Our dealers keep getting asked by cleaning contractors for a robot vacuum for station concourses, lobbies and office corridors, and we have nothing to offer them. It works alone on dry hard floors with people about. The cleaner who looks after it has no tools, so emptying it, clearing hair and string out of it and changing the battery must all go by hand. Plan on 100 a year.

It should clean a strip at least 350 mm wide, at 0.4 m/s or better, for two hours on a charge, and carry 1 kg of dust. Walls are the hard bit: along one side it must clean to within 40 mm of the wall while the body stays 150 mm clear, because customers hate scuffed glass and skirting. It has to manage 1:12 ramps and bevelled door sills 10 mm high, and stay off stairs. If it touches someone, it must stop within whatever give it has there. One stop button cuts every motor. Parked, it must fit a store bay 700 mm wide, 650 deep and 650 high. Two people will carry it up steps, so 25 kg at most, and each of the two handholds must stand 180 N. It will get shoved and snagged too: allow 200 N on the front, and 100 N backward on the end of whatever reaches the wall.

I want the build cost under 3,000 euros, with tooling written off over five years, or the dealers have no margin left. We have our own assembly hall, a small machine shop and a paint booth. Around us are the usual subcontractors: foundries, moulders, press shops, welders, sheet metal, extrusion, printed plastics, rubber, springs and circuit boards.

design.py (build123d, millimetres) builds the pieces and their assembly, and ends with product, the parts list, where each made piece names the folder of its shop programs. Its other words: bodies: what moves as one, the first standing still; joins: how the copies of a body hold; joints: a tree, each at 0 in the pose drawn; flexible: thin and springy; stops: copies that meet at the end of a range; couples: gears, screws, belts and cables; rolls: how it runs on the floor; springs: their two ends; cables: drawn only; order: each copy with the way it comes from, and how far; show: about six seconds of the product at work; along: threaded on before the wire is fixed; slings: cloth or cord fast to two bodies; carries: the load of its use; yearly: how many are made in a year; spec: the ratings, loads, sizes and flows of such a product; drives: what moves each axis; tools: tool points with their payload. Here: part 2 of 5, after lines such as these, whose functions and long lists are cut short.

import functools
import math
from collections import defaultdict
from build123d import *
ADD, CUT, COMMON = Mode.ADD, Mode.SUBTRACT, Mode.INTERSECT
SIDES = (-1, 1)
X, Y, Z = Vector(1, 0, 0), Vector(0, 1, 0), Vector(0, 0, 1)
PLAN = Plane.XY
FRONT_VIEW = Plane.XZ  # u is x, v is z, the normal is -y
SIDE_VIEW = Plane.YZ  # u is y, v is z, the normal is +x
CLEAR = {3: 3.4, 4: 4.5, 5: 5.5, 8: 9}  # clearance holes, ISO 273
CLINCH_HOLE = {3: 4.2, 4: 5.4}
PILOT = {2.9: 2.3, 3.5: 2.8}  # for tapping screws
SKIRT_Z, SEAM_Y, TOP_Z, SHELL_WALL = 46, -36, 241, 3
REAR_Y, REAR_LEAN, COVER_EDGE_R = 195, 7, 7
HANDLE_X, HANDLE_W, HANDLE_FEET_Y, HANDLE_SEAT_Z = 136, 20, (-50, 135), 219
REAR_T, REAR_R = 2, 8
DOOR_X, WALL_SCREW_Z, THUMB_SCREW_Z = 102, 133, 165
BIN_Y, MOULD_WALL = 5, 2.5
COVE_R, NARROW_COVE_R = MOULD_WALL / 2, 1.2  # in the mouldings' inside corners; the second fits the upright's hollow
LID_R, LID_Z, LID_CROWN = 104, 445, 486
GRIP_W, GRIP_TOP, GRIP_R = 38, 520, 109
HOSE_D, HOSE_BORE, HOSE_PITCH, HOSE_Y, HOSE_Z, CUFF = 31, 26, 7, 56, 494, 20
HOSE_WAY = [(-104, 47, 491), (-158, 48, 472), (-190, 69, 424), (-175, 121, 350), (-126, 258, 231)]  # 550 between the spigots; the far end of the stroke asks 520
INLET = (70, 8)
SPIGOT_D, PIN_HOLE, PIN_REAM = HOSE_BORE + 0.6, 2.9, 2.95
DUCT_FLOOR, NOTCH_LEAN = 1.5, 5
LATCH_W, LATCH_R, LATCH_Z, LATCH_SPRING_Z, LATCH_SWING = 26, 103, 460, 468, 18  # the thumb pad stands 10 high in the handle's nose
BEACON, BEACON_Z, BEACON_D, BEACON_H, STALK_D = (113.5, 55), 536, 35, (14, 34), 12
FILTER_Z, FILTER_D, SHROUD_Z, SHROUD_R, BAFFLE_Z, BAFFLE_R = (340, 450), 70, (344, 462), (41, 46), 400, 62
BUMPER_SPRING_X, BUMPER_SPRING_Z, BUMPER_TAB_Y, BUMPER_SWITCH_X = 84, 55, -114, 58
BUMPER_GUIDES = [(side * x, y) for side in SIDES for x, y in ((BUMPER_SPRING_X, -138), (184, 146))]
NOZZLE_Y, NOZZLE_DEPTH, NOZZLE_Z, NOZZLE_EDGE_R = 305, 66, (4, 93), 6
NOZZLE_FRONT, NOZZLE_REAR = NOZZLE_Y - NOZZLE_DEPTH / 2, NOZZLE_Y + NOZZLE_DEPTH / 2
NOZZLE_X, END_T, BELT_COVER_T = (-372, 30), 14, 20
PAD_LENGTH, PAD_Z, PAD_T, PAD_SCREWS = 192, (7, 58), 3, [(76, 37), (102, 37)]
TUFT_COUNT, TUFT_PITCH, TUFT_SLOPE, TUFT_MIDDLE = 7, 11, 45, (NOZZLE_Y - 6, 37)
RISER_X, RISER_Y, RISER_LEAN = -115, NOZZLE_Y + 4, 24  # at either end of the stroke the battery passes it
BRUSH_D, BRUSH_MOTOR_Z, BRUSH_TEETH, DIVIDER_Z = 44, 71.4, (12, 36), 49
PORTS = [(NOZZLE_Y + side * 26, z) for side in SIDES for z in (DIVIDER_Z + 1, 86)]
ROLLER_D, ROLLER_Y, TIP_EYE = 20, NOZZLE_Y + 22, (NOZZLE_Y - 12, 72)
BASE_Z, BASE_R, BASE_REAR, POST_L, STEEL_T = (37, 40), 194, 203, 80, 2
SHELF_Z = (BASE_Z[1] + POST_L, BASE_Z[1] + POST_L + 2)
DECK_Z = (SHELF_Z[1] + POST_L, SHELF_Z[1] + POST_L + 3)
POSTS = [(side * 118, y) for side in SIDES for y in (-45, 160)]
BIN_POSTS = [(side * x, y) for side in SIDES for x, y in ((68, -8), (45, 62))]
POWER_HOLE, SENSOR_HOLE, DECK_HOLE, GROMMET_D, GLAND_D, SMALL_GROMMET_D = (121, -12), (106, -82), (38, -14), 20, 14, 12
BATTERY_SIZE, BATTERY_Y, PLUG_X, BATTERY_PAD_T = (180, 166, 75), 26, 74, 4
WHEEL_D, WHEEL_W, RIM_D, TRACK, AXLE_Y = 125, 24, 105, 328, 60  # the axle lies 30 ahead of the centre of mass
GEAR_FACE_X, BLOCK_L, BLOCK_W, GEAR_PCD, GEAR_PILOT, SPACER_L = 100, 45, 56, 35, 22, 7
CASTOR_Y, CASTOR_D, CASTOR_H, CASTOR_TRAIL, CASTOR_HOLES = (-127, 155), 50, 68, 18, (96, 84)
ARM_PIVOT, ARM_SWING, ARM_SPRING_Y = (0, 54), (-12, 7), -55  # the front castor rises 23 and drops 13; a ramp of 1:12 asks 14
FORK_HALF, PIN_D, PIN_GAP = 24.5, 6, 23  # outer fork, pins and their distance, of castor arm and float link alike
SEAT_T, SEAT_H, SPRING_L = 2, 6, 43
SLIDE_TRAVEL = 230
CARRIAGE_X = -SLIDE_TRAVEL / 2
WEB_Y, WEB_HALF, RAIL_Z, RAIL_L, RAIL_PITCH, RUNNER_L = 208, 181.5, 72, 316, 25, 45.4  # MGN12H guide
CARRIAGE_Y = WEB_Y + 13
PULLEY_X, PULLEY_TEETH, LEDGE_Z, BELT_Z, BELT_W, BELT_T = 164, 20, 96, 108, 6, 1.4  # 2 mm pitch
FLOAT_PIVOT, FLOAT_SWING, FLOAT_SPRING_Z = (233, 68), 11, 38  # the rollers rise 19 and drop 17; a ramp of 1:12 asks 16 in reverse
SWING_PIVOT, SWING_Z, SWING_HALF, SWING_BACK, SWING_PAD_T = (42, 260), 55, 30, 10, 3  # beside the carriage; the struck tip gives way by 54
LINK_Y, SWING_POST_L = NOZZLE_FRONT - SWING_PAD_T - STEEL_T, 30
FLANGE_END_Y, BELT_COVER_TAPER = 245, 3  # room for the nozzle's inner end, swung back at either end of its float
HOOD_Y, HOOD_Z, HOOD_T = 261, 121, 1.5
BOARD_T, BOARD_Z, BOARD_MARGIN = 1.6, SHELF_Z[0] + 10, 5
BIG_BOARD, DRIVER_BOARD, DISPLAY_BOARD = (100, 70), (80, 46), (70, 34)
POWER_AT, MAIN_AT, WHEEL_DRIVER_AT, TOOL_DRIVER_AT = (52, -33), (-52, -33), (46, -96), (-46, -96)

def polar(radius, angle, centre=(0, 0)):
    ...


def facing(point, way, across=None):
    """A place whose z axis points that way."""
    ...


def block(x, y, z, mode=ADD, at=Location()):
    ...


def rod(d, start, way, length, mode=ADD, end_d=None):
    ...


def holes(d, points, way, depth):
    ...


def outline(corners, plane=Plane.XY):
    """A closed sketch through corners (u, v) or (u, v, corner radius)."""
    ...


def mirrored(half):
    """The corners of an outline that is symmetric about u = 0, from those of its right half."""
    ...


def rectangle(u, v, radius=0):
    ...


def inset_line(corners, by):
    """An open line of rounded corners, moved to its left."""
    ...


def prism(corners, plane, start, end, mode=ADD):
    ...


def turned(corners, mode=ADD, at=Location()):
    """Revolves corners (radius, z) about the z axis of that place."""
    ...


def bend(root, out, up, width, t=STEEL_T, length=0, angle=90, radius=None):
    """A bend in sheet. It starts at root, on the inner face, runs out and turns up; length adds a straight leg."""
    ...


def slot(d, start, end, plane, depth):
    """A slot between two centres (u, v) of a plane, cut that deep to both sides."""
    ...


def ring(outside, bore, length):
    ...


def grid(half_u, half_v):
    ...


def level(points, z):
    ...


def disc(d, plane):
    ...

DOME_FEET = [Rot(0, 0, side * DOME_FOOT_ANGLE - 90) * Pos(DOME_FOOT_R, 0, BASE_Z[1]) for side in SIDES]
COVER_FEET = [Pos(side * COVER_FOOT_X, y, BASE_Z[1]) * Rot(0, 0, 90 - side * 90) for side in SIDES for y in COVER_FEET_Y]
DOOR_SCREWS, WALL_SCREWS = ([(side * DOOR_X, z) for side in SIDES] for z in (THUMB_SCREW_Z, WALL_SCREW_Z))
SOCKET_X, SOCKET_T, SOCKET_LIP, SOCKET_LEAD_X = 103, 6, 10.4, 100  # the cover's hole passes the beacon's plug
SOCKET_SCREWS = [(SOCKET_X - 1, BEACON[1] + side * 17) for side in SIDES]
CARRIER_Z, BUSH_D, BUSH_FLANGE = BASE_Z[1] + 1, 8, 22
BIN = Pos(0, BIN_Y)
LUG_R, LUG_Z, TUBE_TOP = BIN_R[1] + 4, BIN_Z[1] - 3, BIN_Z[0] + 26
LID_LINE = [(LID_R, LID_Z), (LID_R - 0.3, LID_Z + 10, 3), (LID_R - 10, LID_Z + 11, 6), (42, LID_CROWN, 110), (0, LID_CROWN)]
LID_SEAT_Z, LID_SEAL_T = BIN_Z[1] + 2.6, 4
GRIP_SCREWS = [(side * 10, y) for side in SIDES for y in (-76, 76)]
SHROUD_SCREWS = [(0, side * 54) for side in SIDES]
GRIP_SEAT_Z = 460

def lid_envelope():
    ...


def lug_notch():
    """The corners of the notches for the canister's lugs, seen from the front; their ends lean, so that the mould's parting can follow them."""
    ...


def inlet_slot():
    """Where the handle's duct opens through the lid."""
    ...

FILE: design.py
def make_lid():
    w = MOULD_WALL
    inside = inset_line(LID_LINE, w)
    with BuildPart() as lid:
        add(lid_envelope())
        turned([(LID_R - 2.3, LID_Z), (LID_R - 2.5, LID_SEAT_Z, COVE_R), (inside[2][0] + 2, LID_SEAT_Z), (inside[2][0] - 1, inside[2][1] + 0.5), *inside[3:], (0, LID_Z)], CUT)
        with BuildPart(mode=Mode.PRIVATE) as bosses:
            for x, y in GRIP_SCREWS:
                rod(8.5, (x, y, GRIP_SEAT_Z), Z, 20, end_d=9.2)
            for x, y in SHROUD_SCREWS:
                rod(7, (x, y, SHROUD_Z[1]), Z, 20, end_d=7.7)
            turned([*inset_line(LID_LINE, 1), (0, LID_Z)], COMMON)
        add(bosses.part)
        for x, y in GRIP_SCREWS:
            rod(3.9, (x, y, GRIP_SEAT_Z), Z, 15, CUT, 3.7)
        for x, y in SHROUD_SCREWS:
            rod(PILOT[3.5] + 0.1, (x, y, SHROUD_Z[1]), Z, 11, CUT, PILOT[3.5] - 0.1)
        inlet_slot()
        prism(lug_notch(), FRONT_VIEW, -LID_R - 1, LID_R + 1, CUT)
    return lid.part


def make_shroud():
    """It closes round the filter's foot. Air enters it only above the baffle, under which 1.1 litres of dust settle."""
    (low, top), (foot, head), lip = SHROUD_Z, SHROUD_R, FILTER_D / 2 + 0.4
    wall = lambda z: (foot + (head - foot) * (z - low) / (top - low), z)
    baffle = [wall(BAFFLE_Z - 2), (BAFFLE_R - 1, BAFFLE_Z - 13.5), (BAFFLE_R, BAFFLE_Z - 12), wall(BAFFLE_Z)]
    with BuildPart() as shroud:
        turned([(foot - 2, low), (foot, low), *baffle, (head, top), (0, top), (0, top - 2), (head - 2, top - 2), (foot - 1.5, low + 12), (lip, low + 9), (lip, low + 5)])
        prism(rectangle((-7, 7), (-61, 61), 6), PLAN, top - 2, top)
        holes(3.9, level(SHROUD_SCREWS, top - 2), Z, 2)
        with PolarLocations(head - 2, 28):
            with Locations((0, 0, BAFFLE_Z + 16), (0, 0, BAFFLE_Z + 44)):
                Box(12, 3.5, 25, mode=CUT)
    return shroud.part


def duct_path():
    return Edge.make_spline([(GRIP_W / 2 - 2, HOSE_Y, HOSE_Z), (48, HOSE_Y - 9, HOSE_Z - 5), (INLET[0] - 2, INLET[1] + 14, 472), (INLET[0], INLET[1] - 2, 448)], tangents=[X, (0, -0.4, -1)])


def spigot(root, way):
    """The hose's end is stretched over it and its barb."""
    turned([(0, 0), (SPIGOT_D / 2, 0), (SPIGOT_D / 2, CUFF - 6), (SPIGOT_D / 2 + 0.4, CUFF - 6), (SPIGOT_D / 2 - 0.8, CUFF), (0, CUFF)], at=facing(root, way))


def latch_place(side):
    """The pivot of the front (-1) or rear (1) latch: x along its pin, y outward."""
    return Pos(0, BIN_Y + side * LATCH_R, LATCH_Z) * Rot(0, 0, 90 - side * 90)


LATCH_POCKET, LATCH_HOLE = (-17, -1), 3.2  # the spring's two seats, inward from the pivot
LATCH_PIN_L = GRIP_W + 4
HOSE_SOCKET, CUFF_NOSE, CUFF_FLANGE = facing((-GRIP_W / 2 - 8, HOSE_Y, HOSE_Z), -X, Y), (25, 13), (2.2, 6)


def make_lid_handle():
    front, rear, half, path = BIN_Y - GRIP_R, BIN_Y + GRIP_R, GRIP_W / 2, duct_path()
    start = Plane(origin=path @ 0, z_dir=X)
    with BuildPart() as floor:  # where the duct lies on the lid it keeps a floor, up to the lid's slot
        add(lid_envelope().moved(Pos(0, 0, DUCT_FLOOR) * Rot(0, 0, 135)))
        inlet_slot()
    with BuildPart() as bore:
        sweep(disc(HOSE_BORE, start), path)
        add(floor.part.moved(BIN), mode=CUT)
    with BuildPart() as handle:
        prism([(front - 5, 448, 4), (front - 5, 461, 3), (front + 3, 464), (front + 3, 475, 3), (-64, GRIP_TOP - 3, 55), (BIN_Y + 30, GRIP_TOP + 2, 200), (BIN_Y + 80, GRIP_TOP, 14), (rear - 3, 475, 3), (rear - 3, 464), (rear + 5, 461, 3), (rear + 5, 448, 4)], SIDE_VIEW, -half, half)
        prism([(-62, 465), (-55, 501, 14), (20, 510, 8), (22, 465)], SIDE_VIEW, -30, 30, CUT)
        fillet([e for e in handle.edges() if abs((e @ 0.5).X) > half - 0.01 and (e @ 0.5).Z > 478], 2.5)
        for side in SIDES:
            prism([(-61, 470), (-58, 504, 15), (33, 513, 6), (33, 470)], SIDE_VIEW, side * (half - 1.2), side * half, CUT)  # sunk field round the grip
            rod(9, (-LATCH_PIN_L / 2, latch_place(side).position.Y, LATCH_Z), X, LATCH_PIN_L)
        rod(HOSE_D + 4, HOSE_SOCKET.position, X, 9)
        sweep(disc(HOSE_D + 1, start), path)
        add(bore.part, mode=CUT)
        rod(HOSE_BORE - 4, HOSE_SOCKET.position, X, GRIP_W + 8, CUT)
        r, deep = CUFF_NOSE[0] / 2 + 0.2, -CUFF_NOSE[1] - 0.5
        turned([(0, 0), (r + 1, 0), (r, -1.5), (r, deep + 3.7), (r + 0.7, deep + 3.2), (r + 0.7, deep), (0, deep)], CUT, HOSE_SOCKET)
        add(lid_envelope().moved(BIN * Rot(0, 0, 45)), mode=CUT)
        rod(2 * LID_R + 0.6, (0, BIN_Y, 420), Z, 33, CUT)
        holes(PILOT[3.5], [(x, BIN_Y + y, GRIP_SEAT_Z) for x, y in GRIP_SCREWS], Z, 18)
        for side in SIDES:
            at = latch_place(side)
            block((-LATCH_W / 2 - 0.5, LATCH_W / 2 + 0.5), (-6.6, 15), (-20, 13.5), CUT, at)  # its back stops the latch
            holes(6, [(at * Pos(0, LATCH_POCKET[0], LATCH_SPRING_Z - LATCH_Z)).position], Y * side, 12)
            holes(PIN_HOLE, [(-LATCH_PIN_L / 2, at.position.Y, LATCH_Z)], X, LATCH_PIN_L)
    return handle.part


def make_hose_cuff():
    """Two tabs of its nose snap 0.5 into the handle's groove: about 10 N push it in and 35 N pull it out, to free the canister for emptying."""
    r, tip, (under, over) = CUFF_NOSE[0] / 2, -CUFF_NOSE[1], CUFF_FLANGE
    with BuildPart() as barbs:
        turned([(0, tip), (r - 0.3, tip), (r + 0.7, tip + 2.2), (r + 0.7, tip + 2.6), (r, tip + 3.1), (0, tip + 3.1)])
        block((-20, 20), (-4, 4), (tip, 0), COMMON)
    with BuildPart() as cuff:
        turned([(0, tip), (r - 0.3, tip), (r, tip + 0.7), (r, under), (HOSE_D / 2 + 1.5, under), (HOSE_D / 2 + 1.5, over), (0, over)])
        add(barbs.part)
        spigot(Z * over, Z)
        holes(HOSE_BORE - 4, [(0, 0, tip)], Z, over + CUFF - tip)
        for side in SIDES:
            block((-20, 20), (side * 4, side * 5), (tip, 0), CUT)
    return cuff.part


def make_cuff_seal():  # closed-cell sponge, squeezed from 3 to 2.2
    return ring(HOSE_D + 3, CUFF_NOSE[0] + 1, 3)


def make_latch():
    """Its pivot stands straight over the hook, so that the seal's push doesn't turn it open. It catches 2.8 deep and clears the lug by 1.6."""
    leg, reach, under = LUG_R + 0.5 - LATCH_R, LUG_R - 2.8 - LATCH_R, LUG_Z - LATCH_Z - 0.1
    with BuildPart() as latch:
        prism([(8, -29, 2), (8, 4, 6), (4, 12, 2), (-3, 12), (-3, -3.4, 2.5), (leg, -3.4), (leg, under), (reach, under), (reach, under - 1), (5, -25), (5, -29, 0.8)], SIDE_VIEW, -LATCH_W / 2, LATCH_W / 2)
        holes(LATCH_HOLE, [(-LATCH_W / 2, 0, 0)], X, LATCH_W)
        holes(6, [(0, LATCH_POCKET[1], LATCH_SPRING_Z - LATCH_Z)], -Y, 3)
    return latch.part


RISER_KNEE = Vector(RISER_X, RISER_Y, NOZZLE_Z[1] + 6)
RISER_R = 45
RISER_WAY = Vector(0, *polar(1, 90 + RISER_LEAN))
RISER_END = RISER_KNEE + Vector(0, *polar(RISER_R, RISER_LEAN, (-RISER_R, 0))) + RISER_WAY * 3


def make_hose():
    """Corrugated outside and smooth inside; its ends are straight where they lie on the spigots."""
    top, foot = HOSE_SOCKET.position - X * CUFF_FLANGE[1], RISER_END
    path = Edge.make_spline([top - X * (CUFF + 2), *HOSE_WAY, foot + RISER_WAY * (CUFF + 2)], tangents=[-X, -RISER_WAY], scale=False)
    count, across, rings = 2 * round(path.length / HOSE_PITCH), Y, []
    for k in range(count + 1):
        way = path % (k / count)
        across = (across - way * across.dot(way)).normalized()
        rings.append(Plane(origin=path @ (k / count), x_dir=across, z_dir=way))
    cuff = [*(k * HOSE_PITCH / 2 for k in range(1, 5)), CUFF + 2]
    rings = [*(rings[0].offset(-run) for run in reversed(cuff)), *rings, *(rings[-1].offset(run) for run in cuff)]
    ends = (0, len(rings) - 1)
    outer = [Wire.make_circle(HOSE_D / 2 - (0 if k % 2 or k in ends else 1.6), plane) for k, plane in enumerate(rings)]
    bore = [Wire.make_circle(HOSE_BORE / 2, plane) for k, plane in enumerate(rings) if k % 2 or k in ends]
    with BuildPart() as hose:
        add(Solid.make_loft(outer, ruled=True), clean=False)
        add(Solid.make_loft(bore, ruled=True), mode=CUT, clean=False)
    return hose.part


# ---------------------------------------------------------------- beacon

MAST_Z, MAST_FOOT, STALK_WALL = TOP_Z + 21, (26, 50, 15), 1  # the sprung foot's spigot, body and socket
STALK_Z = MAST_Z + MAST_FOOT[0] + MAST_FOOT[1] - MAST_FOOT[2]
STALK_L = BEACON_Z + 9 - STALK_Z


def make_stalk_socket():
    x, y = BEACON
    with BuildPart() as socket:
        prism(rectangle((SOCKET_X - 9, SOCKET_X + 6), (y - 24, y + 24), 5), PLAN, TOP_Z, TOP_Z + SOCKET_T)
        over = TOP_Z + 12  # the side cover lifts out under it
        prism([(SOCKET_X - 9, TOP_Z), (SOCKET_X + 6, TOP_Z), (SOCKET_X + 8, over), (x + 5, over), (x + 5, MAST_Z + 20), (x - 6, MAST_Z + 20), (SOCKET_X - 9, TOP_Z + 14)], FRONT_VIEW, -y - 7, -y + 7)
        rod(STALK_D + 7, (x, y, over), Z, MAST_Z + MAST_FOOT[0] - over)
        holes(STALK_D + 0.4, [(x, y, MAST_Z)], Z, MAST_FOOT[0])
        # the lead's way, with a lip that lines the cover's hole
        knee = Vector(SOCKET_LEAD_X, y, TOP_Z + 3)
        slant = Vector(x, y, MAST_Z - 1) - knee
        rod(SOCKET_LIP, knee, -Z, 6)
        holes(5.6, [knee + Z * 2], -Z, 8)
        holes(5.2, [knee], slant, slant.length + 3)
        holes(CLEAR[4], level(SOCKET_SCREWS, TOP_Z), Z, SOCKET_T)
    return socket.part


def make_stalk():
    return ring(STALK_D, STALK_D - 2 * STALK_WALL, STALK_L)


BEACON_BASE = [(STALK_D / 2 + 0.05, 0), (BEACON_D / 2 - 4, 0), (BEACON_D / 2 - 3, 1), (BEACON_D / 2 - 3, 5), (BEACON_D / 2 - 0.5, 5), (BEACON_D / 2, 5.5), (BEACON_D / 2, BEACON_H[0]), (14.95, BEACON_H[0]), (14.95, BEACON_H[0] + 4), (3.5, BEACON_H[0] + 4), (3.5, 9), (STALK_D / 2 + 0.05, 9)]
BEACON_LENS = [(15, 0), (BEACON_D / 2, 0), (BEACON_D / 2, BEACON_H[1], 4), (0, BEACON_H[1]), (0, BEACON_H[1] - 3), (15, BEACON_H[1] - 3)]


def make_beacon_base():
    with BuildPart() as base:
        turned(BEACON_BASE)
    return base.part


def make_beacon_lens():
    with BuildPart() as lens:
        turned(BEACON_LENS)
    return lens.part



def wheel_frame(side):
    """On the axle at the gearhead's face: z runs outward, y up."""
    return facing((side * GEAR_FACE_X, AXLE_Y, WHEEL_D / 2), X * side, Y * side)


BLOCK_FLOOR = BASE_Z[1] - WHEEL_D / 2
BLOCK_FEET = [(u, BLOCK_L / 2 + w) for u, w in grid(22, 14)]
BLOCK_SCREWS = [(side * (GEAR_FACE_X + w), AXLE_Y + u) for side in SIDES for u, w in BLOCK_FEET]
BRIDGE_SCREWS = [(u, CASTOR_Y[1] + v) for u, v in grid(66, 12)]
BRACKET_SCREWS = [(0, ARM_PIVOT[0] - v) for v in (0, PIN_GAP)]
ABUTMENT_Y = BUMPER_TAB_Y + 2 * SEAT_T + SPRING_L
ABUTMENT_SCREWS = [(side * BUMPER_SPRING_X + u, ABUTMENT_Y + 14) for side in SIDES for u in (-9, 9)]
MEMBER_SCREWS = [(x, WEB_Y - 13) for x in (-150, -60, 60, 150)]
BASE_NUTS = BRIDGE_SCREWS + BRACKET_SCREWS + ABUTMENT_SCREWS + MEMBER_SCREWS + BUMPER_GUIDES
SENSOR_SIZE, SENSOR_FIX = (22, 10, 11), 6
# They look down ahead of the front castor, and ahead of and behind each tyre's outer edge; two more ride on the nozzle.
DROP_SENSORS = [Pos(side * x, y, BASE_Z[1]) * Rot(0, 0, turn + 90 - side * 90) for side in SIDES for x, y, turn in ((50, -158.5, 0), (172, -25, 180), (172, 174, 180))]
# Each sees its flag until the bumper has moved 1.5, so that a broken lead reads as a bump. The other 10.5 stop the robot from 0.25 m/s, to which it slows when scanner or rangers show less than a metre free.
BUMPER_SWITCHES = [Pos(side * BUMPER_SWITCH_X, BUMPER_TAB_Y - STEEL_T - 1.5 - SENSOR_SIZE[0] / 2, BASE_Z[1]) * Rot(0, 0, -90) for side in SIDES]
SLIDE_SWITCHES = [facing((side * (SLIDE_TRAVEL / 2 + 4), WEB_Y, RAIL_Z + 21), Y, -X * side) for side in SIDES]  # they trip 9 before the stops


def spot(place, *local):
    return (place * Pos(*local)).position


DROP_WINDOW_D, DROP_WINDOWS = 8, [spot(place, -4, 0, 0) for place in DROP_SENSORS]


def make_base_plate():
    low, t = BASE_Z[0], BASE_Z[1] - BASE_Z[0]
    with BuildPart() as plate:
        prism(mirrored([(BASE_R + 2, -BASE_R, BASE_R), (BASE_R + 2, 182, 10), (178, BASE_REAR, 6)]), PLAN, *BASE_Z)
        for side in SIDES:
            prism(rectangle((side * (TRACK / 2 - WHEEL_W / 2 - 3), side * (BASE_R + 10)), (AXLE_Y - 64, AXLE_Y + 64), 4), PLAN, *BASE_Z, CUT)  # the wheel slides off its axle and drops out
        for d, y in zip(CASTOR_HOLES, CASTOR_Y):
            holes(d, [(0, y, low)], Z, t)
        holes(CLEAR[5], level(POSTS + BLOCK_SCREWS, low), Z, t)
        holes(CLINCH_HOLE[4], level(BASE_NUTS, low), Z, t)
        holes(CLEAR[4], [foot.position for foot in DOME_FEET + COVER_FEET], -Z, t)
        holes(3, [spot(place, SENSOR_FIX, 0, 0) for place in DROP_SENSORS + BUMPER_SWITCHES], -Z, t)
        holes(DROP_WINDOW_D, DROP_WINDOWS, -Z, t)
    return plate.part


def board_holes(size):
    return grid(size[0] / 2 - BOARD_MARGIN, size[1] / 2 - BOARD_MARGIN)


BOARD_SCREWS = [(x + u, y + v) for (x, y), size in ((POWER_AT, BIG_BOARD), (MAIN_AT, BIG_BOARD), (WHEEL_DRIVER_AT, DRIVER_BOARD), (TOOL_DRIVER_AT, DRIVER_BOARD)) for u, v in board_holes(size)]
GUIDE_L, GUIDE_PITCH, GUIDE_FIX = 110, 84, 12
BATTERY_GUIDES = [Pos(0, BATTERY_Y, SHELF_Z[1]) * Rot(0, 0, -90), *[Pos(side * (BATTERY_SIZE[0] / 2 + 0.5), BATTERY_Y + 68, SHELF_Z[1]) * Rot(0, 0, 90 - side * 90) for side in SIDES]]
GUIDE_SCREWS = [spot(place, GUIDE_FIX, side * GUIDE_PITCH / 2, 0) for place in BATTERY_GUIDES for side in SIDES]
PLUG_EARS = [(side * 13.5, -10) for side in SIDES]
PLUG_SCREWS = [(PLUG_X + u, BATTERY_Y + v) for u, v in PLUG_EARS]
SHELF_GROMMETS = [(side * x, y) for side in SIDES for x, y in (POWER_HOLE, SENSOR_HOLE)]
DECK_GROMMETS = [(side * DECK_HOLE[0], DECK_HOLE[1]) for side in SIDES]


def make_shelf():
    low, t = SHELF_Z[0], SHELF_Z[1] - SHELF_Z[0]
    rear, lip_half, lip_y = REAR_Y - REAR_T - 2 * t, BATTERY_SIZE[0] / 2, REAR_Y - 14
    with BuildPart() as shelf:
        prism(mirrored([(90, -122, 10), (138, -72, 10), (138, 174, 6), (DOOR_X + 9, 174, 3), (DOOR_X + 9, rear), (DOOR_X - 9, rear), (DOOR_X - 9, lip_y - 4, 1), (lip_half, lip_y - 4, 1), (lip_half, lip_y)]), PLAN, *SHELF_Z)
        bend((0, lip_y, low), Y, -Z, 2 * lip_half, t, length=11, angle=30)  # leads the pack up from the slide's cover
        for x, z in WALL_SCREWS:  # tabs that hold the foot of the rear wall
            bend((x, rear, SHELF_Z[1]), Y, Z, 18, t, length=17)
            holes(CLINCH_HOLE[4], [(x, REAR_Y - REAR_T, z)], -Y, t)
        holes(CLEAR[5], level(POSTS, low), Z, t)
        holes(CLINCH_HOLE[3], level(BOARD_SCREWS + PLUG_SCREWS, low), Z, t)
        holes(CLINCH_HOLE[4], [*GUIDE_SCREWS, (0, ARM_SPRING_Y, SHELF_Z[1])], -Z, t)
        holes(GROMMET_D, level(SHELF_GROMMETS, low), Z, t)
    return shelf.part


HANDLE_SCREWS = [(side * HANDLE_X, y) for side in SIDES for y in HANDLE_FEET_Y]


def make_deck():
    low, t = DECK_Z[0], DECK_Z[1] - DECK_Z[0]
    with BuildPart() as deck:
        prism(mirrored([(145, -60, 8), (145, 146, 8), (128, 170, 8)]), PLAN, *DECK_Z)
        prism(rectangle((-28, 28), (14, 140), 10), PLAN, *DECK_Z, CUT)
        holes(CLEAR[5], level(POSTS + BIN_POSTS, low), Z, t)
        holes(CLINCH_HOLE[4], level(HANDLE_SCREWS, low), Z, t)
        holes(GROMMET_D, level(DECK_GROMMETS, low), Z, t)
    return deck.part


def angle_bracket(width, height, foot):
    """An upright whose outer face lies at x = 0, with its foot toward +x."""
    t = STEEL_T
    prism(rectangle((2 * t, foot), (-width / 2, width / 2)), PLAN, 0, t)
    bend((2 * t, 0, t), -X, Z, width, length=height - 2 * t)


def make_battery_guide():
    with BuildPart() as guide:
        angle_bracket(GUIDE_L, 24, 19)
        holes(CLEAR[4], [(GUIDE_FIX, side * GUIDE_PITCH / 2, 0) for side in SIDES], Z, STEEL_T)
    return guide.part


def make_abutment():
    with BuildPart() as abutment:
        angle_bracket(32, 24, 22)
        holes(CLEAR[4], [(14, side * 9, 0) for side in SIDES], Z, STEEL_T)
        holes(CLINCH_HOLE[4], [(0, 0, BUMPER_SPRING_Z - BASE_Z[1])], X, STEEL_T)
    return abutment.part


SPRING_SEAT = [(2.25, 0), (7.5, 0), (7.5, SEAT_T), (5.2, SEAT_T), (5.2, SEAT_H - 0.5), (4.7, SEAT_H), (2.25, SEAT_H)]
BUSH_L = 5.4
GUIDE_BUSH = [(2.25, 0), (BUSH_FLANGE / 2, 0), (BUSH_FLANGE / 2, 2), (BUSH_D / 2, 2), (BUSH_D / 2, BUSH_L - 0.3), (BUSH_D / 2 - 0.3, BUSH_L), (2.25, BUSH_L)]


def make_spring_seat():
    with BuildPart() as seat:
        turned(SPRING_SEAT)
    return seat.part


def make_guide_bush():
    with BuildPart() as bush:
        turned(GUIDE_BUSH)
    return bush.part


def make_thrust_washer():
    return ring(BUSH_FLANGE, BUSH_D + 0.2, 1)


SPRINGS = {  # wire, outside, active coils, free and fitted length
    "castor": (1.3, 13.4, 10, 60, SHELF_Z[0] - CASTOR_H - STEEL_T - 2 * SEAT_T),  # 12 N on the castor; the driven wheels keep 105 N ahead and 80 N astern
    "bumper": (0.9, 12.6, 10, 57, SPRING_L),  # the pair gives 11 N
    "float": (1.1, 13, 10, 57, LINK_Y - CARRIAGE_Y - STEEL_T - 2 * SEAT_T),  # the pair leaves 6 N of the nozzle's weight on its rollers
    "swing": (1.8, 14.4, 8, 39, SWING_POST_L + SEAT_H - SEAT_T - SWING_PAD_T - STEEL_T),  # 9 N at the tip starts the swing and 18 N ends it: under 6 N m on the runner
    "latch": (0.5, 5.5, 9, 20, LATCH_POCKET[1] - LATCH_POCKET[0]),
}


def make_spring(kind):
    wire, outside, _, _, fitted = SPRINGS[kind]
    return ring(outside, outside - 2 * wire, fitted)



GEAR_SCREWS = [polar(GEAR_PCD / 2, 45 + 90 * k) for k in range(4)]
BEARING_Z = (BLOCK_L - 16 - SPACER_L, BLOCK_L - 8)  # two 6000 bearings, 10 x 26 x 8; the outer spacer keeps the hub 1 clear of the screws' heads
HUB_Z, HUB_WEB = BLOCK_L + SPACER_L, 13
KEY_Z, SHAFT_KEY_Z, KEY_L, KEY_W, KEY_DEPTH = HUB_Z + 1.5, 5, 10, 3, 1.8  # DIN 6885 A 3 x 3, in the wheel and on the gearhead's shaft
AXLE_END = HUB_Z + HUB_WEB - 0.5
AXLE = [(8.5, 3), (9, 3.5), (9, BEARING_Z[0] - 1), (6.5, BEARING_Z[0] - 1), (6.5, BEARING_Z[0]), (5, BEARING_Z[0]), (5, AXLE_END - 0.5), (4.5, AXLE_END)]
SOCKET_D, SOCKET_L, END_TAP, FOOT_TAP, BEARING_D, SPACER_D = 8, 16.5, 12, 14, 26, (14, 10.1)
KEYWAY_Y, KEYWAY_L = 5.3, 12.3
HUB_BORE, KEYWAY_TO, HUB_RECESS, HUB_HOLE_D, HUB_HOLES = 10, 6.4, 92, 22, [polar(29, 30 + 60 * k) for k in range(6)]


def make_bearing_block():
    with BuildPart() as housing:
        prism(rectangle((-BLOCK_W / 2, BLOCK_W / 2), (BLOCK_FLOOR, -BLOCK_FLOOR), 3), PLAN, 0, BLOCK_L)
        turned([(0, 0), (GEAR_PILOT / 2 + 0.3, 0), (GEAR_PILOT / 2, 0.3), (GEAR_PILOT / 2, BEARING_Z[0]), (BEARING_D / 2, BEARING_Z[0]), (BEARING_D / 2, BLOCK_L - 0.3), (BEARING_D / 2 + 0.3, BLOCK_L), (0, BLOCK_L)], CUT)
        holes(CLEAR[4], level(GEAR_SCREWS, 0), Z, BLOCK_L)
        holes(5, [(u, BLOCK_FLOOR, w) for u, w in BLOCK_FEET], Y, FOOT_TAP)
    return housing.part


def make_bearing_retainer():
    with BuildPart() as retainer:
        prism(rectangle((-20, 20), (-20, 20), 7), PLAN, 0, 2)
        holes(21, [(0, 0, 0)], Z, 2)
        holes(CLEAR[4], level(GEAR_SCREWS, 0), Z, 2)
    return retainer.part


def key_place(shaft_d, start):
    """On the floor of a shaft's keyway, at its middle."""
    return facing((0, shaft_d / 2 - KEY_DEPTH, start + KEY_L / 2), Y, Z)


def key_shape(place, mode):
    with BuildSketch(Plane(place)) as shape:
        SlotOverall(KEY_L, KEY_W)
    extrude(shape.sketch, amount=KEY_W, mode=mode)


def make_axle():
    with BuildPart() as axle:
        turned([(0, 3), *AXLE, (0, AXLE_END)])
        holes(SOCKET_D, [(0, 0, 3)], Z, SOCKET_L)
        holes(4, [(0, 0, AXLE_END)], -Z, END_TAP)
        slot(KEY_W, (0, 0), (0, KEYWAY_Y), PLAN.offset(AXLE[0][1]), KEYWAY_L)  # takes the key of the gearhead's shaft, and shuts it in
        key_shape(key_place(HUB_BORE, KEY_Z), CUT)
    return axle.part


def make_axle_spacer():
    return ring(*SPACER_D, SPACER_L)


def make_hub_felt():  # keeps hair and dust from the bearings
    return ring(27, SPACER_D[0] - 0.4, 3)


def make_wheel_hub():
    with BuildPart() as hub:
        turned([(HUB_BORE / 2 + 0.3, 0), (RIM_D / 2 - 0.5, 0), (RIM_D / 2, 0.5), (RIM_D / 2, WHEEL_W - 0.5), (RIM_D / 2 - 0.5, WHEEL_W), (HUB_RECESS / 2, WHEEL_W), (HUB_RECESS / 2, HUB_WEB), (HUB_BORE / 2, HUB_WEB), (HUB_BORE / 2, 0.3)])
        holes(HUB_HOLE_D, level(HUB_HOLES, 0), Z, HUB_WEB)
        block((0, KEYWAY_TO), (-KEY_W / 2, KEY_W / 2), (0, HUB_WEB), CUT)
    return hub.part


def make_tyre():
    with BuildPart() as tyre:
        turned([(RIM_D / 2 + 0.02, 0), (WHEEL_D / 2, 0, 5), (WHEEL_D / 2, WHEEL_W, 5), (RIM_D / 2 + 0.02, WHEEL_W)])
    return tyre.part



def make_castor_bridge():
    t, half, width = STEEL_T, 52, 40
    with BuildPart() as bridge:
        block((-half + t, half - t), (-width / 2, width / 2), (CASTOR_H, CASTOR_H + t))
        for side in SIDES:
            bend((side * (half - t), 0, CASTOR_H), X * side, -Z, width, length=CASTOR_H - BASE_Z[1] - 3 * t)
            bend((side * (half + t), 0, BASE_Z[1] + 2 * t), -Z, X * side, width, length=18)
        holes(CLEAR[4], [(x, y - CASTOR_Y[1], BASE_Z[1]) for x, y in BRIDGE_SCREWS], Z, t)
        holes(8.5, [(0, 0, CASTOR_H)], Z, t)
    return bridge.part


def fork(half, plane, length, ear):
    """A channel: its web lies on the plane (v along it, ears toward the normal), half wide outside; ear: their corners (v, height), from and back to the bends."""
    t = STEEL_T
    prism(rectangle((2 * t - half, half - 2 * t), length), plane, 0, t)
    for side in SIDES:
        bend(plane.from_local_coords((side * (half - 2 * t), sum(length) / 2, t)), plane.x_dir * side, plane.z_dir, length[1] - length[0])
        prism([(length[0], 2 * t), (length[1], 2 * t), *ear], Plane(origin=plane.origin, x_dir=plane.y_dir, z_dir=plane.x_dir), side * (half - t), side * half)


def swing_slot(pivot, start, end):
    """The curved slot about a pivot in which the stop pin ends the swing, between two angles."""
    with BuildSketch(SIDE_VIEW) as shape:
        with BuildLine(mode=Mode.PRIVATE):
            arc = CenterArc(pivot, PIN_GAP, start + 0.35, end - start - 0.7)
        SlotArc(arc, PIN_D + 0.3)
    extrude(shape.sketch, amount=200, both=True, mode=CUT)


def pin_holes(pivot, *offsets):
    holes(PIN_D + 0.2, [(-200, pivot[0] + offset, pivot[1]) for offset in offsets], X, 400)


INNER_HALF = FORK_HALF - STEEL_T - 0.4


def make_castor_bracket():
    span, top = (ARM_PIVOT[0] - PIN_GAP - 9, ARM_PIVOT[0] + 9), ARM_PIVOT[1] + 13 - BASE_Z[1]
    with BuildPart() as bracket:
        fork(FORK_HALF, PLAN.offset(BASE_Z[1]), span, [(span[1], top, 6), (span[0], top, 6)])
        pin_holes(ARM_PIVOT, 0)
        swing_slot(ARM_PIVOT, *(180 + angle for angle in ARM_SWING))
        holes(CLEAR[4], level(BRACKET_SCREWS, BASE_Z[1]), Z, STEEL_T)
    return bracket.part


def make_castor_arm():
    """Long and low: the wheel's axle lies 15 degrees under the pivot, so that an edge lifts it."""
    top = CASTOR_H + STEEL_T
    span, deep, shallow = (CASTOR_Y[0] - 17, ARM_PIVOT[0] + 8), top - ARM_PIVOT[1] + 7, 14
    with BuildPart() as arm:
        fork(INNER_HALF, Plane(origin=(0, 0, top), x_dir=-X, z_dir=-Z), span, [(span[1], deep, 5), (ARM_PIVOT[0] - PIN_GAP - 8, deep, 10), (CASTOR_Y[0] + 45, shallow, 10), (span[0], shallow, 5)])
        pin_holes(ARM_PIVOT, 0, -PIN_GAP)
        holes(8.5, [(0, CASTOR_Y[0], CASTOR_H)], Z, STEEL_T)
        holes(CLINCH_HOLE[4], [(0, ARM_SPRING_Y, CASTOR_H)], Z, STEEL_T)
    return arm.part


CLIP_AT, SWING_CLIP_AT, PIN_END, GROOVE_W, GROOVE_D = FORK_HALF + 0.4, SWING_HALF + 0.4, 2.5, 0.75, 4  # DIN 6799 4


def clipped_pin(clip_at):
    r, groove, end = PIN_D / 2, GROOVE_D / 2, clip_at + PIN_END
    half = [(r, clip_at), (groove, clip_at), (groove, clip_at + GROOVE_W), (r, clip_at + GROOVE_W), (r, end - 0.5), (r - 0.5, end), (0, end)]
    turned([*[(u, -v) for u, v in reversed(half)], *half])


def make_pivot_pin():
    with BuildPart() as pin:
        clipped_pin(CLIP_AT)
    return pin.part


def make_swing_pin():
    with BuildPart() as pin:
        clipped_pin(SWING_CLIP_AT)
    return pin.part



PITCH_R = PULLEY_TEETH / math.pi
PULLEY_R = PITCH_R - 0.254
PULLEY_Y = CARRIAGE_Y + STEEL_T + BELT_T + PULLEY_R
RAIL_HOLES = [k * RAIL_PITCH for k in range(-6, 7)]
RAIL_SCREWS = [side * k * RAIL_PITCH for side in SIDES for k in (2, 4)]
SLIDE_MOTOR_SCREWS = [(PULLEY_X, PULLEY_Y + side * 8.5) for side in SIDES]
HOOD_SCREWS = [(WEB_Y + y, 66) for y in (12, 32)]
STOP_SCREWS = [RAIL_HOLES[0], RAIL_HOLES[-1]]
WEB_GROMMETS = [(PULLEY_X - 2, 56), *[(side * 92, RAIL_Z + 21) for side in SIDES]]
CLAMP_SCREWS = [BELT_Z + side * 5.5 for side in SIDES]
RUNNER_SCREWS = [(u, RAIL_Z + v) for u, v in grid(10, 10)]
FLOAT_SPRINGS_X = (-9, 9)
BRACKET_X, SWING_SPRING_Z, SWING_SWITCH_X = (SWING_PIVOT[0] - 15, SWING_PIVOT[0] + 15), 52, -33
SWING_SCREWS = [(SWING_PIVOT[0] + u, SWING_Z + v) for u, v in grid(9, 17)]  # where the housing's wall is thick
SWING_SWITCH = Pos(SWING_SWITCH_X, NOZZLE_FRONT - 1.5 - SENSOR_SIZE[0] / 2, SWING_Z - SWING_HALF + STEEL_T) * Rot(0, 0, -90)  # it loses sight of the housing after 1 degree

def make_cross_member():
    t, front = STEEL_T, WEB_Y - STEEL_T
    half, low, high = WEB_HALF - 2 * t, BASE_Z[1] + 2 * t, LEDGE_Z - 2 * t
    with BuildPart() as member:
        prism(mirrored([(half - 6, low), (half - 6, low + 4), (half, low + 4), (half, high - 8), (half - 1.5, high - 8), (half - 1.5, high), (PULLEY_X - 13, high), (PULLEY_X - 13, high - 3), (PULLEY_X - 17, high - 3), (PULLEY_X - 17, RAIL_Z + 31, 3)]), FRONT_VIEW, -WEB_Y, -front)
        bend((0, front, low), -Z, -Y, 2 * half - 12, length=15)
        holes(CASTOR_HOLES[1] - 2, [(0, CASTOR_Y[1], BASE_Z[1])], Z, t)
        for side in SIDES:
            bend((side * (PULLEY_X - 13 + half - 1.5) / 2, WEB_Y, high), Z, Y, half - 1.5 - PULLEY_X + 13, length=PULLEY_Y + 14 - WEB_Y - t)
            bend((side * half, WEB_Y, (low + high - 4) / 2), X * side, Y, high - low - 12, length=FLANGE_END_Y - WEB_Y - t)
        holes(CLEAR[4], level(MEMBER_SCREWS, BASE_Z[1]), Z, t)
        holes(CLINCH_HOLE[3], [(x, WEB_Y, RAIL_Z) for x in RAIL_SCREWS + STOP_SCREWS] + [spot(place, SENSOR_FIX, 0, 0) for place in SLIDE_SWITCHES], -Y, t)
        holes(CLINCH_HOLE[3], [(-WEB_HALF, y, z) for y, z in HOOD_SCREWS], X, 2 * WEB_HALF)
        holes(SMALL_GROMMET_D, [(x, WEB_Y, z) for x, z in WEB_GROMMETS], -Y, t)
        holes(7.3, [(PULLEY_X, PULLEY_Y, LEDGE_Z)], -Z, t)
        holes(CLEAR[3], level(SLIDE_MOTOR_SCREWS, LEDGE_Z), -Z, t)
        slot(CLEAR[4], (-PULLEY_X - 2, PULLEY_Y), (-PULLEY_X + 2, PULLEY_Y), PLAN.offset(LEDGE_Z), t)  # tensions the belt
    return member.part


def make_rail_stop():
    with BuildPart() as stop:
        prism(rectangle((SLIDE_TRAVEL / 2 + RUNNER_L / 2 - RAIL_HOLES[-1], 6), (-6, 6), 1), PLAN, 0, 4)
        holes(5.8, [(0, 0, 0)], Z, 4)
    return stop.part


STOP_BUSH = [(1.6, 0), (4.5, 0), (4.5, 1), (2.9, 1), (2.9, 8.7), (2.6, 9), (1.6, 9)]


def make_stop_bush():  # through the rubber stop down to the rail, so that the screw clamps steel
    with BuildPart() as bush:
        turned(STOP_BUSH)
    return bush.part


IDLER_SHOULDER, IDLER_TOP = BELT_Z - 4.5 - LEDGE_Z, BELT_Z + 4.7 - LEDGE_Z
IDLER_PIN = [(1.6, -8), (2, -7.6), (2, -1.8), (1.4, -1.8), (1.4, 0), (5, 0), (5, IDLER_SHOULDER), (2.98, IDLER_SHOULDER), (2.98, IDLER_TOP), (GROOVE_D / 2, IDLER_TOP), (GROOVE_D / 2, IDLER_TOP + GROOVE_W), (2.98, IDLER_TOP + GROOVE_W), (2.98, IDLER_TOP + 2), (2.5, IDLER_TOP + 2.5)]


def make_idler_pin():
    with BuildPart() as pin:
        turned([(0, IDLER_PIN[0][1]), *IDLER_PIN, (0, IDLER_PIN[-1][1])])
    return pin.part


def make_carriage():
    span, reach = (FLOAT_SPRING_Z - 10, RAIL_Z + 14), FLOAT_PIVOT[0] + PIN_GAP + 7 - CARRIAGE_Y
    with BuildPart() as carriage:
        fork(FORK_HALF, Plane(origin=(0, CARRIAGE_Y, 0), x_dir=-X, z_dir=Y), span, [(span[1], 10), (FLOAT_PIVOT[1] + 8, 19, 3), (FLOAT_PIVOT[1] + 8, reach, 5), (FLOAT_PIVOT[1] - 9, reach, 5), (span[0], 12)])
        prism(rectangle((-17, 17), (span[1] - 6, CLAMP_SCREWS[1] + 5), 3), FRONT_VIEW, -CARRIAGE_Y - STEEL_T, -CARRIAGE_Y)
        pin_holes(FLOAT_PIVOT, 0, PIN_GAP)
        holes(CLEAR[3], [(x, CARRIAGE_Y, z) for x, z in RUNNER_SCREWS], Y, STEEL_T)
        holes(CLINCH_HOLE[3], [(0, CARRIAGE_Y, z) for z in CLAMP_SCREWS], Y, STEEL_T)
        holes(CLINCH_HOLE[4], [(x, CARRIAGE_Y, FLOAT_SPRING_Z) for x in FLOAT_SPRINGS_X], Y, STEEL_T)
    return carriage.part


def make_belt_clamp():
    with BuildPart() as clamp:
        prism(rectangle((-12, 12), (-10, 10), 3), PLAN, 0, STEEL_T)
        holes(CLEAR[3], [(0, z - BELT_Z, 0) for z in CLAMP_SCREWS], Z, STEEL_T)
    return clamp.part


def make_float_link():
    """Its ears hang in the carriage. Its two arms carry the nozzle's upright pin, and their ends stop the swing."""
    t, (x, y) = STEEL_T, SWING_PIVOT
    span, reach, half = (SWING_Z - SWING_HALF + 2 * t, SWING_Z + SWING_HALF - 2 * t), LINK_Y + t - FLOAT_PIVOT[0] + 7, INNER_HALF - 2 * t - 1
    root, front = LINK_Y - t, y - 14
    swung = lambda u: (x + u * math.cos(math.radians(SWING_BACK)) + (NOZZLE_FRONT - y) * math.sin(math.radians(SWING_BACK)), y - u * math.sin(math.radians(SWING_BACK)) + (NOZZLE_FRONT - y) * math.cos(math.radians(SWING_BACK)))
    arm = [(half, root), (half, root - 1), (x - 14, root - 1), (x - 10, y + 7), (x + 16, y + 7), (*swung(28), 0), (*swung(34), 1), (swung(34)[0], y - 4, 3), (x + 10, front + 4, 10), (x - 16, front, 10)]
    with BuildPart() as link:
        fork(INNER_HALF, Plane(origin=(0, LINK_Y + t, 0), x_dir=X, z_dir=-Y), (span[0] + 1, span[1] - 1), [(span[1] - 1, 20), (FLOAT_PIVOT[1] + 7, reach, 6), (FLOAT_PIVOT[1] - 7, reach, 6), (span[0] + 1, 12)])
        prism(rectangle((-half, half), span), FRONT_VIEW, -LINK_Y - t, -LINK_Y)
        for side, z in zip(SIDES, span):
            bend((0, LINK_Y, z), Z * side, -Y, 2 * half)
            shelf = [(SWING_SWITCH_X - 7, front, 3), (SWING_SWITCH_X - 7, root - 1, 3), (-half, root - 1)] if side < 0 else [(-half, front, 3)]
            prism([*arm, *shelf, (-half, root)], PLAN, z + side * t, z + side * 2 * t)
        pin_holes(FLOAT_PIVOT, 0)
        swing_slot(FLOAT_PIVOT, -FLOAT_SWING, FLOAT_SWING)
        holes(PIN_D + 0.2, [(x, y, 0)], Z, 100)
        holes(CLINCH_HOLE[4], [(u, LINK_Y, FLOAT_SPRING_Z) for u in FLOAT_SPRINGS_X], Y, t)
        holes(CLINCH_HOLE[3], [spot(SWING_SWITCH, SENSOR_FIX, 0, 0)], -Z, t)
        slot(8.8, (0, SWING_SPRING_Z), (2.6, SWING_SPRING_Z), FRONT_VIEW.offset(-LINK_Y), 3)
    return link.part


def make_swing_bracket():
    half, reach = SWING_HALF - STEEL_T - 0.4, NOZZLE_FRONT - SWING_PIVOT[1] + 8
    with BuildPart() as bracket:
        fork(half, Plane(origin=(0, NOZZLE_FRONT, SWING_Z), x_dir=-Z, z_dir=-Y), BRACKET_X, [(BRACKET_X[1], reach, 8), (BRACKET_X[0], reach, 8)])
        holes(PIN_D + 0.2, [(*SWING_PIVOT, 0)], Z, 100)
        holes(CLEAR[4], [(x, NOZZLE_FRONT, z) for x, z in SWING_SCREWS], -Y, STEEL_T)
    return bracket.part


def make_swing_pad():  # the spring draws the housing back onto it
    with BuildPart() as pad:
        prism(rectangle((-17, -7), (SWING_SPRING_Z - 8, SWING_SPRING_Z + 26), 2), PLAN, 0, SWING_PAD_T)
    return pad.part


def make_slide_cover():
    """The nozzle's inner end swings under its rear flange and behind its shorter left wall."""
    t, front = HOOD_T, REAR_Y + 1
    under, half, rear = HOOD_Z - t, WEB_HALF - t, HOOD_Y - 2 * t
    with BuildPart() as hood:
        block((-half, half), (front, rear), (under, HOOD_Z))
        bend((0, rear, under), Y, -Z, 2 * half - 1, t, length=13)
        for side in SIDES:
            edge = [(HOOD_Y - 1, SKIRT_Z + 2, 8)] if side < 0 else [(HOOD_Y - 1, under - t - 13, 2), (FLANGE_END_Y, under - t - 13, 3), (FLANGE_END_Y, SKIRT_Z + 2, 8)]
            bend((side * half, (front + rear) / 2 - 0.25, under), X * side, -Z, rear - front - 0.5, t)
            prism([(front, under - t), (rear - 0.5, under - t), (HOOD_Y - 1, under - t - 5), *edge, (front - 8, SKIRT_Z + 2), (front - 8, under - t - 5), (front, under - t - 5)], SIDE_VIEW, side * WEB_HALF, side * (WEB_HALF + t))
        holes(CLEAR[3], [(-WEB_HALF - t, y, z) for y, z in HOOD_SCREWS], X, 2 * WEB_HALF + 2 * t)
    return hood.part


# ---------------------------------------------------------------- nozzle

def nozzle_outline(inset=0, setback=0):
    front, low, top, r = NOZZLE_FRONT + inset + setback, NOZZLE_Z[0] + inset, NOZZLE_Z[1] - inset, NOZZLE_EDGE_R - inset
    return [(front, low), (NOZZLE_REAR - inset, low), (NOZZLE_REAR - inset, top, r), (front, top, r)]


def nozzle_section():
    """The extrusion's outline, open below for the brush, and its closed upper room for the motor."""
    front, rear, (low, top) = NOZZLE_FRONT + 4, NOZZLE_REAR - 2.5, NOZZLE_Z
    near, far = PORTS[0][0] + 4, PORTS[2][0] - 4
    under = [(front, low, 0.5), (front, 29, 2), (front + 4, 33, 2), (front + 4, DIVIDER_Z - 6, 2), (near + 3, DIVIDER_Z, 2), (far - 3, DIVIDER_Z, 2), (far, DIVIDER_Z - 3, 2), (rear, DIVIDER_Z - 8, 2), (rear, low, 0.5)]
    outer = [(NOZZLE_FRONT, low, 2.5), *under, (NOZZLE_REAR, low, 0.5), *nozzle_outline()[2:]]
    room = [(near + 2, DIVIDER_Z + 2, 1), (far - 2, DIVIDER_Z + 2, 1), (far, DIVIDER_Z + 5, 1), (rear + 0.5, DIVIDER_Z + 8, 1), (rear + 0.5, top - 13, 1), (far, top - 10, 1), (far - 1, top - 2, 1), (near + 1, top - 2, 1), (near, top - 10, 1), (front + 3, top - 11, 1), (front + 3, 67, 1), (front, 64, 1), (front, DIVIDER_Z + 7, 1), (near, DIVIDER_Z + 5, 1)]
    return outer, room


RISER_SCREWS = [(RISER_X + side * 24, RISER_Y) for side in SIDES]
NOZZLE_LEAD = (RISER_X - 42, NOZZLE_Y - 13.5)
REAR_SENSORS = [facing((x, NOZZLE_REAR, DIVIDER_Z + 1 - SENSOR_FIX), Y, Z) for x in (-330, 5)]  # they look down 200 behind the rear castor, and at any stroke to both sides of it
NOZZLE_GROMMETS = [*[facing((place.position.X, NOZZLE_REAR, 69), -Y) for place in REAR_SENSORS], facing((NOZZLE_LEAD[0], NOZZLE_Y + 11, NOZZLE_Z[1]), -Z)]
SLOT_Y, SLOT_X, SLOT_W, DUCT_WALL, DUCT_TOP = NOZZLE_Y + 8, (NOZZLE_X[0] + 12, -31), 10, 1.5, 84
HOUSING_TAPS, HOUSING_TAP_L = [(CARRIAGE_X + x, NOZZLE_FRONT, z) for x, z in [(0, SWING_SPRING_Z), *SWING_SCREWS]], 8
TIP_X = NOZZLE_X[0] - END_T
PAD_AT = facing((TIP_X + 2, NOZZLE_FRONT, 0), -Y, X)
PAD_TAPS, SENSOR_TAPS = [spot(PAD_AT, u, v, 0) for u, v in PAD_SCREWS], [spot(place, SENSOR_FIX, 0, 0) for place in REAR_SENSORS]
BRUSH_Z, PORT_DEPTH, RISER_HOLE, BUSH_HOLE, SLEEVE_D, SLEEVE_L = BRUSH_D / 2, 14, 25, 12.2, 19, 7


def make_nozzle_housing():
    outer, room = nozzle_section()
    with BuildPart() as housing:
        prism(outer, SIDE_VIEW, *NOZZLE_X)
        prism(room, SIDE_VIEW, *NOZZLE_X, CUT)
        for x, way, ports in zip(NOZZLE_X, (X, -X), (TIP_SCREWS, PORTS)):
            holes(3, [(x, y, z) for y, z in ports], way, PORT_DEPTH)
        holes(4, HOUSING_TAPS, Y, HOUSING_TAP_L)
        holes(3, PAD_TAPS, Y, HOUSING_TAP_L)
        holes(3, SENSOR_TAPS, -Y, HOUSING_TAP_L - 1)
        slot(SLOT_W, *((x, SLOT_Y) for x in SLOT_X), PLAN.offset(DIVIDER_Z + 1), 1)
        holes(RISER_HOLE, [(RISER_X, RISER_Y, NOZZLE_Z[1])], -Z, 4)
        holes(PILOT[2.9], level(RISER_SCREWS, NOZZLE_Z[1]), -Z, 4)
        holes(BUSH_HOLE, [(*NOZZLE_LEAD, NOZZLE_Z[1])], -Z, 4)
        for place in NOZZLE_GROMMETS:
            holes(SMALL_GROMMET_D, [place.position], Plane(place).z_dir, 3)
    return housing.part


WALL_SENSOR = Pos(NOZZLE_X[0] + 4 + SENSOR_SIZE[0] / 2, TIP_EYE[0], TIP_EYE[1] - SENSOR_SIZE[2] / 2)  # 30 from the wall when the tufts touch it


def make_suction_duct():
    """The brush throws grit through its slit. Both branches widen with the air that they gather, so that 13 l/s run at 11 to 14 m/s all along."""
    floor, (right, left) = DIVIDER_Z + 2, (SLOT_X[0] - 7, SLOT_X[1] + 7)
    small, middle, big = ((SLOT_Y - 7, SLOT_Y + 7), floor + 8.5), ((SLOT_Y - 9.5, SLOT_Y + 9.5), floor + 19), ((RISER_Y - 15, RISER_Y + 15), DUCT_TOP)
    with BuildPart() as duct:
        for by, mode in ((0, ADD), (DUCT_WALL, CUT)):
            section = lambda x, size: outline(rectangle((size[0][0] + by, size[0][1] - by), (floor + by, size[1] - by)), SIDE_VIEW.offset(x))
            loft([section(right + by, small), section(RISER_X - 18, big), section(RISER_X + 16 - by, big)], ruled=True, mode=mode)
            loft([section(RISER_X + 12, middle), section(left - by, small)], ruled=True, mode=mode)
        prism([(SLOT_X[0] - 3, SLOT_Y - 3.5), (RISER_X, SLOT_Y - 2), (SLOT_X[1] + 3, SLOT_Y - 3), (SLOT_X[1] + 3, SLOT_Y + 3), (RISER_X, SLOT_Y + 2), (SLOT_X[0] - 3, SLOT_Y + 3.5)], PLAN, floor, floor + DUCT_WALL + 0.5, CUT)
        rod(RISER_HOLE + 4, (RISER_X, RISER_Y, DUCT_TOP), Z, 4)
        holes(RISER_HOLE, [(RISER_X, RISER_Y, DUCT_TOP - DUCT_WALL)], Z, 6)
        # the wall sensor's stand
        block((right, right + 20), (TIP_EYE[0] - 5, small[0][0] + 0.5), (floor, floor + DUCT_WALL))
        block((right, right + 20), (TIP_EYE[0] - 5, TIP_EYE[0] + 5), (floor, WALL_SENSOR.position.Z))
    return duct.part


def end_block(inner, way, sleeves, screws):
    """What both ends of the nozzle share: the seat of the bearing's sleeve, the roller's pocket and its pin's hole."""
    span = sorted((inner, inner + way * END_T))
    prism([(y, z - 1 if k < 2 else z, *r) for k, (y, z, *r) in enumerate(nozzle_outline())], SIDE_VIEW, *span)
    holes(SLEEVE_D + 0.3, [(inner, NOZZLE_Y, BRUSH_Z)], X * way, sleeves * SLEEVE_L)
    block((span[0] + 3.2, span[1] - 3.2), (ROLLER_Y - ROLLER_D / 2 - 1, NOZZLE_REAR), (0, ROLLER_D + 1.5), CUT)
    holes(PIN_HOLE, [(span[0], ROLLER_Y, ROLLER_D / 2)], X, END_T)
    holes(CLEAR[3], [(span[0], y, z) for y, z in screws], X, END_T)


TIP_SCREWS = PORTS[::2]


def make_nozzle_tip():
    """Two thumb screws hold it, and it carries no wire: with it off, the brush roll draws out."""
    with BuildPart() as tip:
        end_block(NOZZLE_X[0], -1, 1, TIP_SCREWS)
        fillet([e for e in tip.edges().group_by(Axis.X)[0] if (e @ 0.5).Z > 30 and e.length > 9 and e.geom_type == GeomType.LINE or e.geom_type == GeomType.CIRCLE and e.radius == NOZZLE_EDGE_R and (e @ 0.5).X < TIP_X + 1], 3)
        with BuildSketch(SIDE_VIEW.offset(NOZZLE_X[0])) as pilot:  # enters the upper room
            add(outline(rectangle((NOZZLE_FRONT + 7.3, NOZZLE_REAR - 2.3), (DIVIDER_Z + 9, NOZZLE_Z[1] - 14), 1)))
            add(outline(rectangle((NOZZLE_Y - 19, NOZZLE_Y + 19), (DIVIDER_Z + 2.3, NOZZLE_Z[1] - 2.3), 1)))
        extrude(pilot.sketch, amount=3)
        chamfer(tip.edges().group_by(Axis.X)[-1], 0.8)
        holes(10, [(TIP_X, *TIP_EYE)], X, END_T + 3)
        holes(10, [(NOZZLE_X[0], NOZZLE_Y, BRUSH_Z)], -X, END_T - 2.5)
    return tip.part


BRUSH_MOTOR_X = NOZZLE_X[1] + END_T - 3
BRUSH_MOTOR_SCREWS = [(NOZZLE_Y + side * 12.5, BRUSH_MOTOR_Z) for side in SIDES]
BRUSH_BELT_X, BELT_SETTING = NOZZLE_X[1] + END_T + 11, 0.8


def make_nozzle_drive_end():
    with BuildPart() as end:
        end_block(NOZZLE_X[1], 1, 2, PORTS)
        # the motor slides up in its pocket and slots to tension the belt
        for d, y, x, depth in [(37, NOZZLE_Y, BRUSH_MOTOR_X - END_T, END_T), (13.5, NOZZLE_Y, BRUSH_MOTOR_X, 3), *[(CLEAR[3], y, BRUSH_MOTOR_X, 3) for y, _ in BRUSH_MOTOR_SCREWS]]:
            slot(d, (y, BRUSH_MOTOR_Z - BELT_SETTING), (y, BRUSH_MOTOR_Z + BELT_SETTING), SIDE_VIEW.offset(x), depth)
    return end.part


def make_belt_cover():
    """Its front tapers, so that the swung nozzle passes the slide's motor and left end."""
    start = NOZZLE_X[1] + END_T
    sections = lambda inset: [outline(nozzle_outline(inset, BELT_COVER_TAPER * x / BELT_COVER_T), SIDE_VIEW.offset(start + x)) for x in (0, BELT_COVER_T - inset)]
    with BuildPart() as cover:
        loft(sections(0), ruled=True)
        fillet([e for e in cover.edges().group_by(Axis.X)[-1] if (e @ 0.5).Z > 30], 2.5)
        outside = cover.part
        loft(sections(2), ruled=True, mode=CUT)
        for y, z in PORTS:
            rod(10.6, (start, y, z), X, BELT_COVER_T - 1.5)
        add(outside, mode=COMMON)
        holes(CLEAR[3], [(start, y, z) for y, z in PORTS], X, BELT_COVER_T)
        holes(6.2, [(start + 7, y, z) for y, z in PORTS], X, BELT_COVER_T)
    return cover.part


TUFTS = facing((TIP_X, *TUFT_MIDDLE), -X, (0, *polar(1, TUFT_SLOPE)))
TUFT_STATIONS = [(k - (TUFT_COUNT - 1) / 2) * TUFT_PITCH for k in range(TUFT_COUNT)]


def make_tuft_strip():
    """Carries the tufts that sweep the foot of the wall."""
    with BuildPart() as strip:
        with BuildSketch():
            SlotCenterToCenter(TUFT_STATIONS[-1] - TUFT_STATIONS[0], 12)
        extrude(amount=6)
        holes(7.3, [(u, 0, 1.5) for u in TUFT_STATIONS], Z, 5)
    return strip.part


def make_nozzle_pad():
    with BuildPart() as pad:
        prism(rectangle((0, PAD_LENGTH), PAD_Z, 2), PLAN, 0, PAD_T)
        holes(CLEAR[3], level(PAD_SCREWS, 0), Z, PAD_T)
    return pad.part


def make_nozzle_lip():
    with BuildPart() as lip:
        prism(rectangle(NOZZLE_X, (1, 18)), PLAN, 0, 2)
    return lip.part


def make_front_lip():  # its notches let the litter in, and the air under the nozzle runs at 8 m/s
    with BuildPart() as lip:
        prism(rectangle((NOZZLE_X[0] + 2, NOZZLE_X[1] - 2), (1, 18)), PLAN, 0, 2)
        with Locations((sum(NOZZLE_X) / 2, 1, 1)):
            with GridLocations(66, 1, 6, 1):
                Box(20, 2 * (NOZZLE_Z[0] - 1), 2, mode=CUT)
    return lip.part


def make_riser():
    top = NOZZLE_Z[1]
    with BuildPart() as riser:
        prism(rectangle((RISER_X - 30, RISER_X + 30), (RISER_Y - 18, RISER_Y + 18), 8), PLAN, top, top + 3)
        rod(RISER_HOLE - 0.4, (RISER_X, RISER_Y, DUCT_TOP - 3), Z, top - DUCT_TOP + 3)
        rod(HOSE_D, (RISER_X, RISER_Y, top), Z, RISER_KNEE.Z - top)
        for d, mode in ((HOSE_D, ADD), (HOSE_BORE - 4, CUT)):
            revolve(disc(d, PLAN.shift_origin((RISER_X, RISER_Y, 0)).offset(RISER_KNEE.Z)), Axis(RISER_KNEE - Y * RISER_R, X), RISER_LEAN, mode=mode)
        rod(HOSE_D, RISER_END, -RISER_WAY, 3)
        spigot(RISER_END, RISER_WAY)
        holes(HOSE_BORE - 4, [RISER_END - RISER_WAY * 3], RISER_WAY, CUFF + 3)
        holes(HOSE_BORE - 4, [RISER_KNEE], -Z, 60)
        holes(3.2, level(RISER_SCREWS, top), Z, 3)
    return riser.part


def stub_axle(nose, collar, journal):
    """Its collar faces the brush core at z = 0. nose and journal are (diameter, length): the first goes into the core."""
    (r, deep), (seat, length) = ((d / 2, run) for d, run in (nose, journal))
    return [(r - 0.5, -deep), (r, 0.5 - deep), (r, 0), (5.25, 0), (5.25, collar), (seat, collar), (seat, length - 0.5), (seat - 0.5, length)]


# The drive axle stays in its two bearings, and the roll's slot takes its cross pin. The tip axle slides in its bearing: the roll has 2.6 of end play.
TIP_AXLE, DRIVE_AXLE = stub_axle((8, 20), 1.4, (7.97, 11)), stub_axle((7.9, 16), 2, (8, END_T + 18))
BRUSH_L, DRIVE_PIN_Z, DRIVE_PIN_HOLE, BRUSH_SPACER = NOZZLE_X[1] - NOZZLE_X[0] - 6, -7, 2.98, (10.5, 8.1, 1.3)


def make_tip_axle():
    with BuildPart() as axle:
        turned([(0, TIP_AXLE[0][1]), *TIP_AXLE, (0, TIP_AXLE[-1][1])])
    return axle.part


def make_drive_axle():
    with BuildPart() as axle:
        turned([(0, DRIVE_AXLE[0][1]), *DRIVE_AXLE, (0, DRIVE_AXLE[-1][1])])
        holes(DRIVE_PIN_HOLE, [(0, -5, DRIVE_PIN_Z)], Y, 10)
    return axle.part
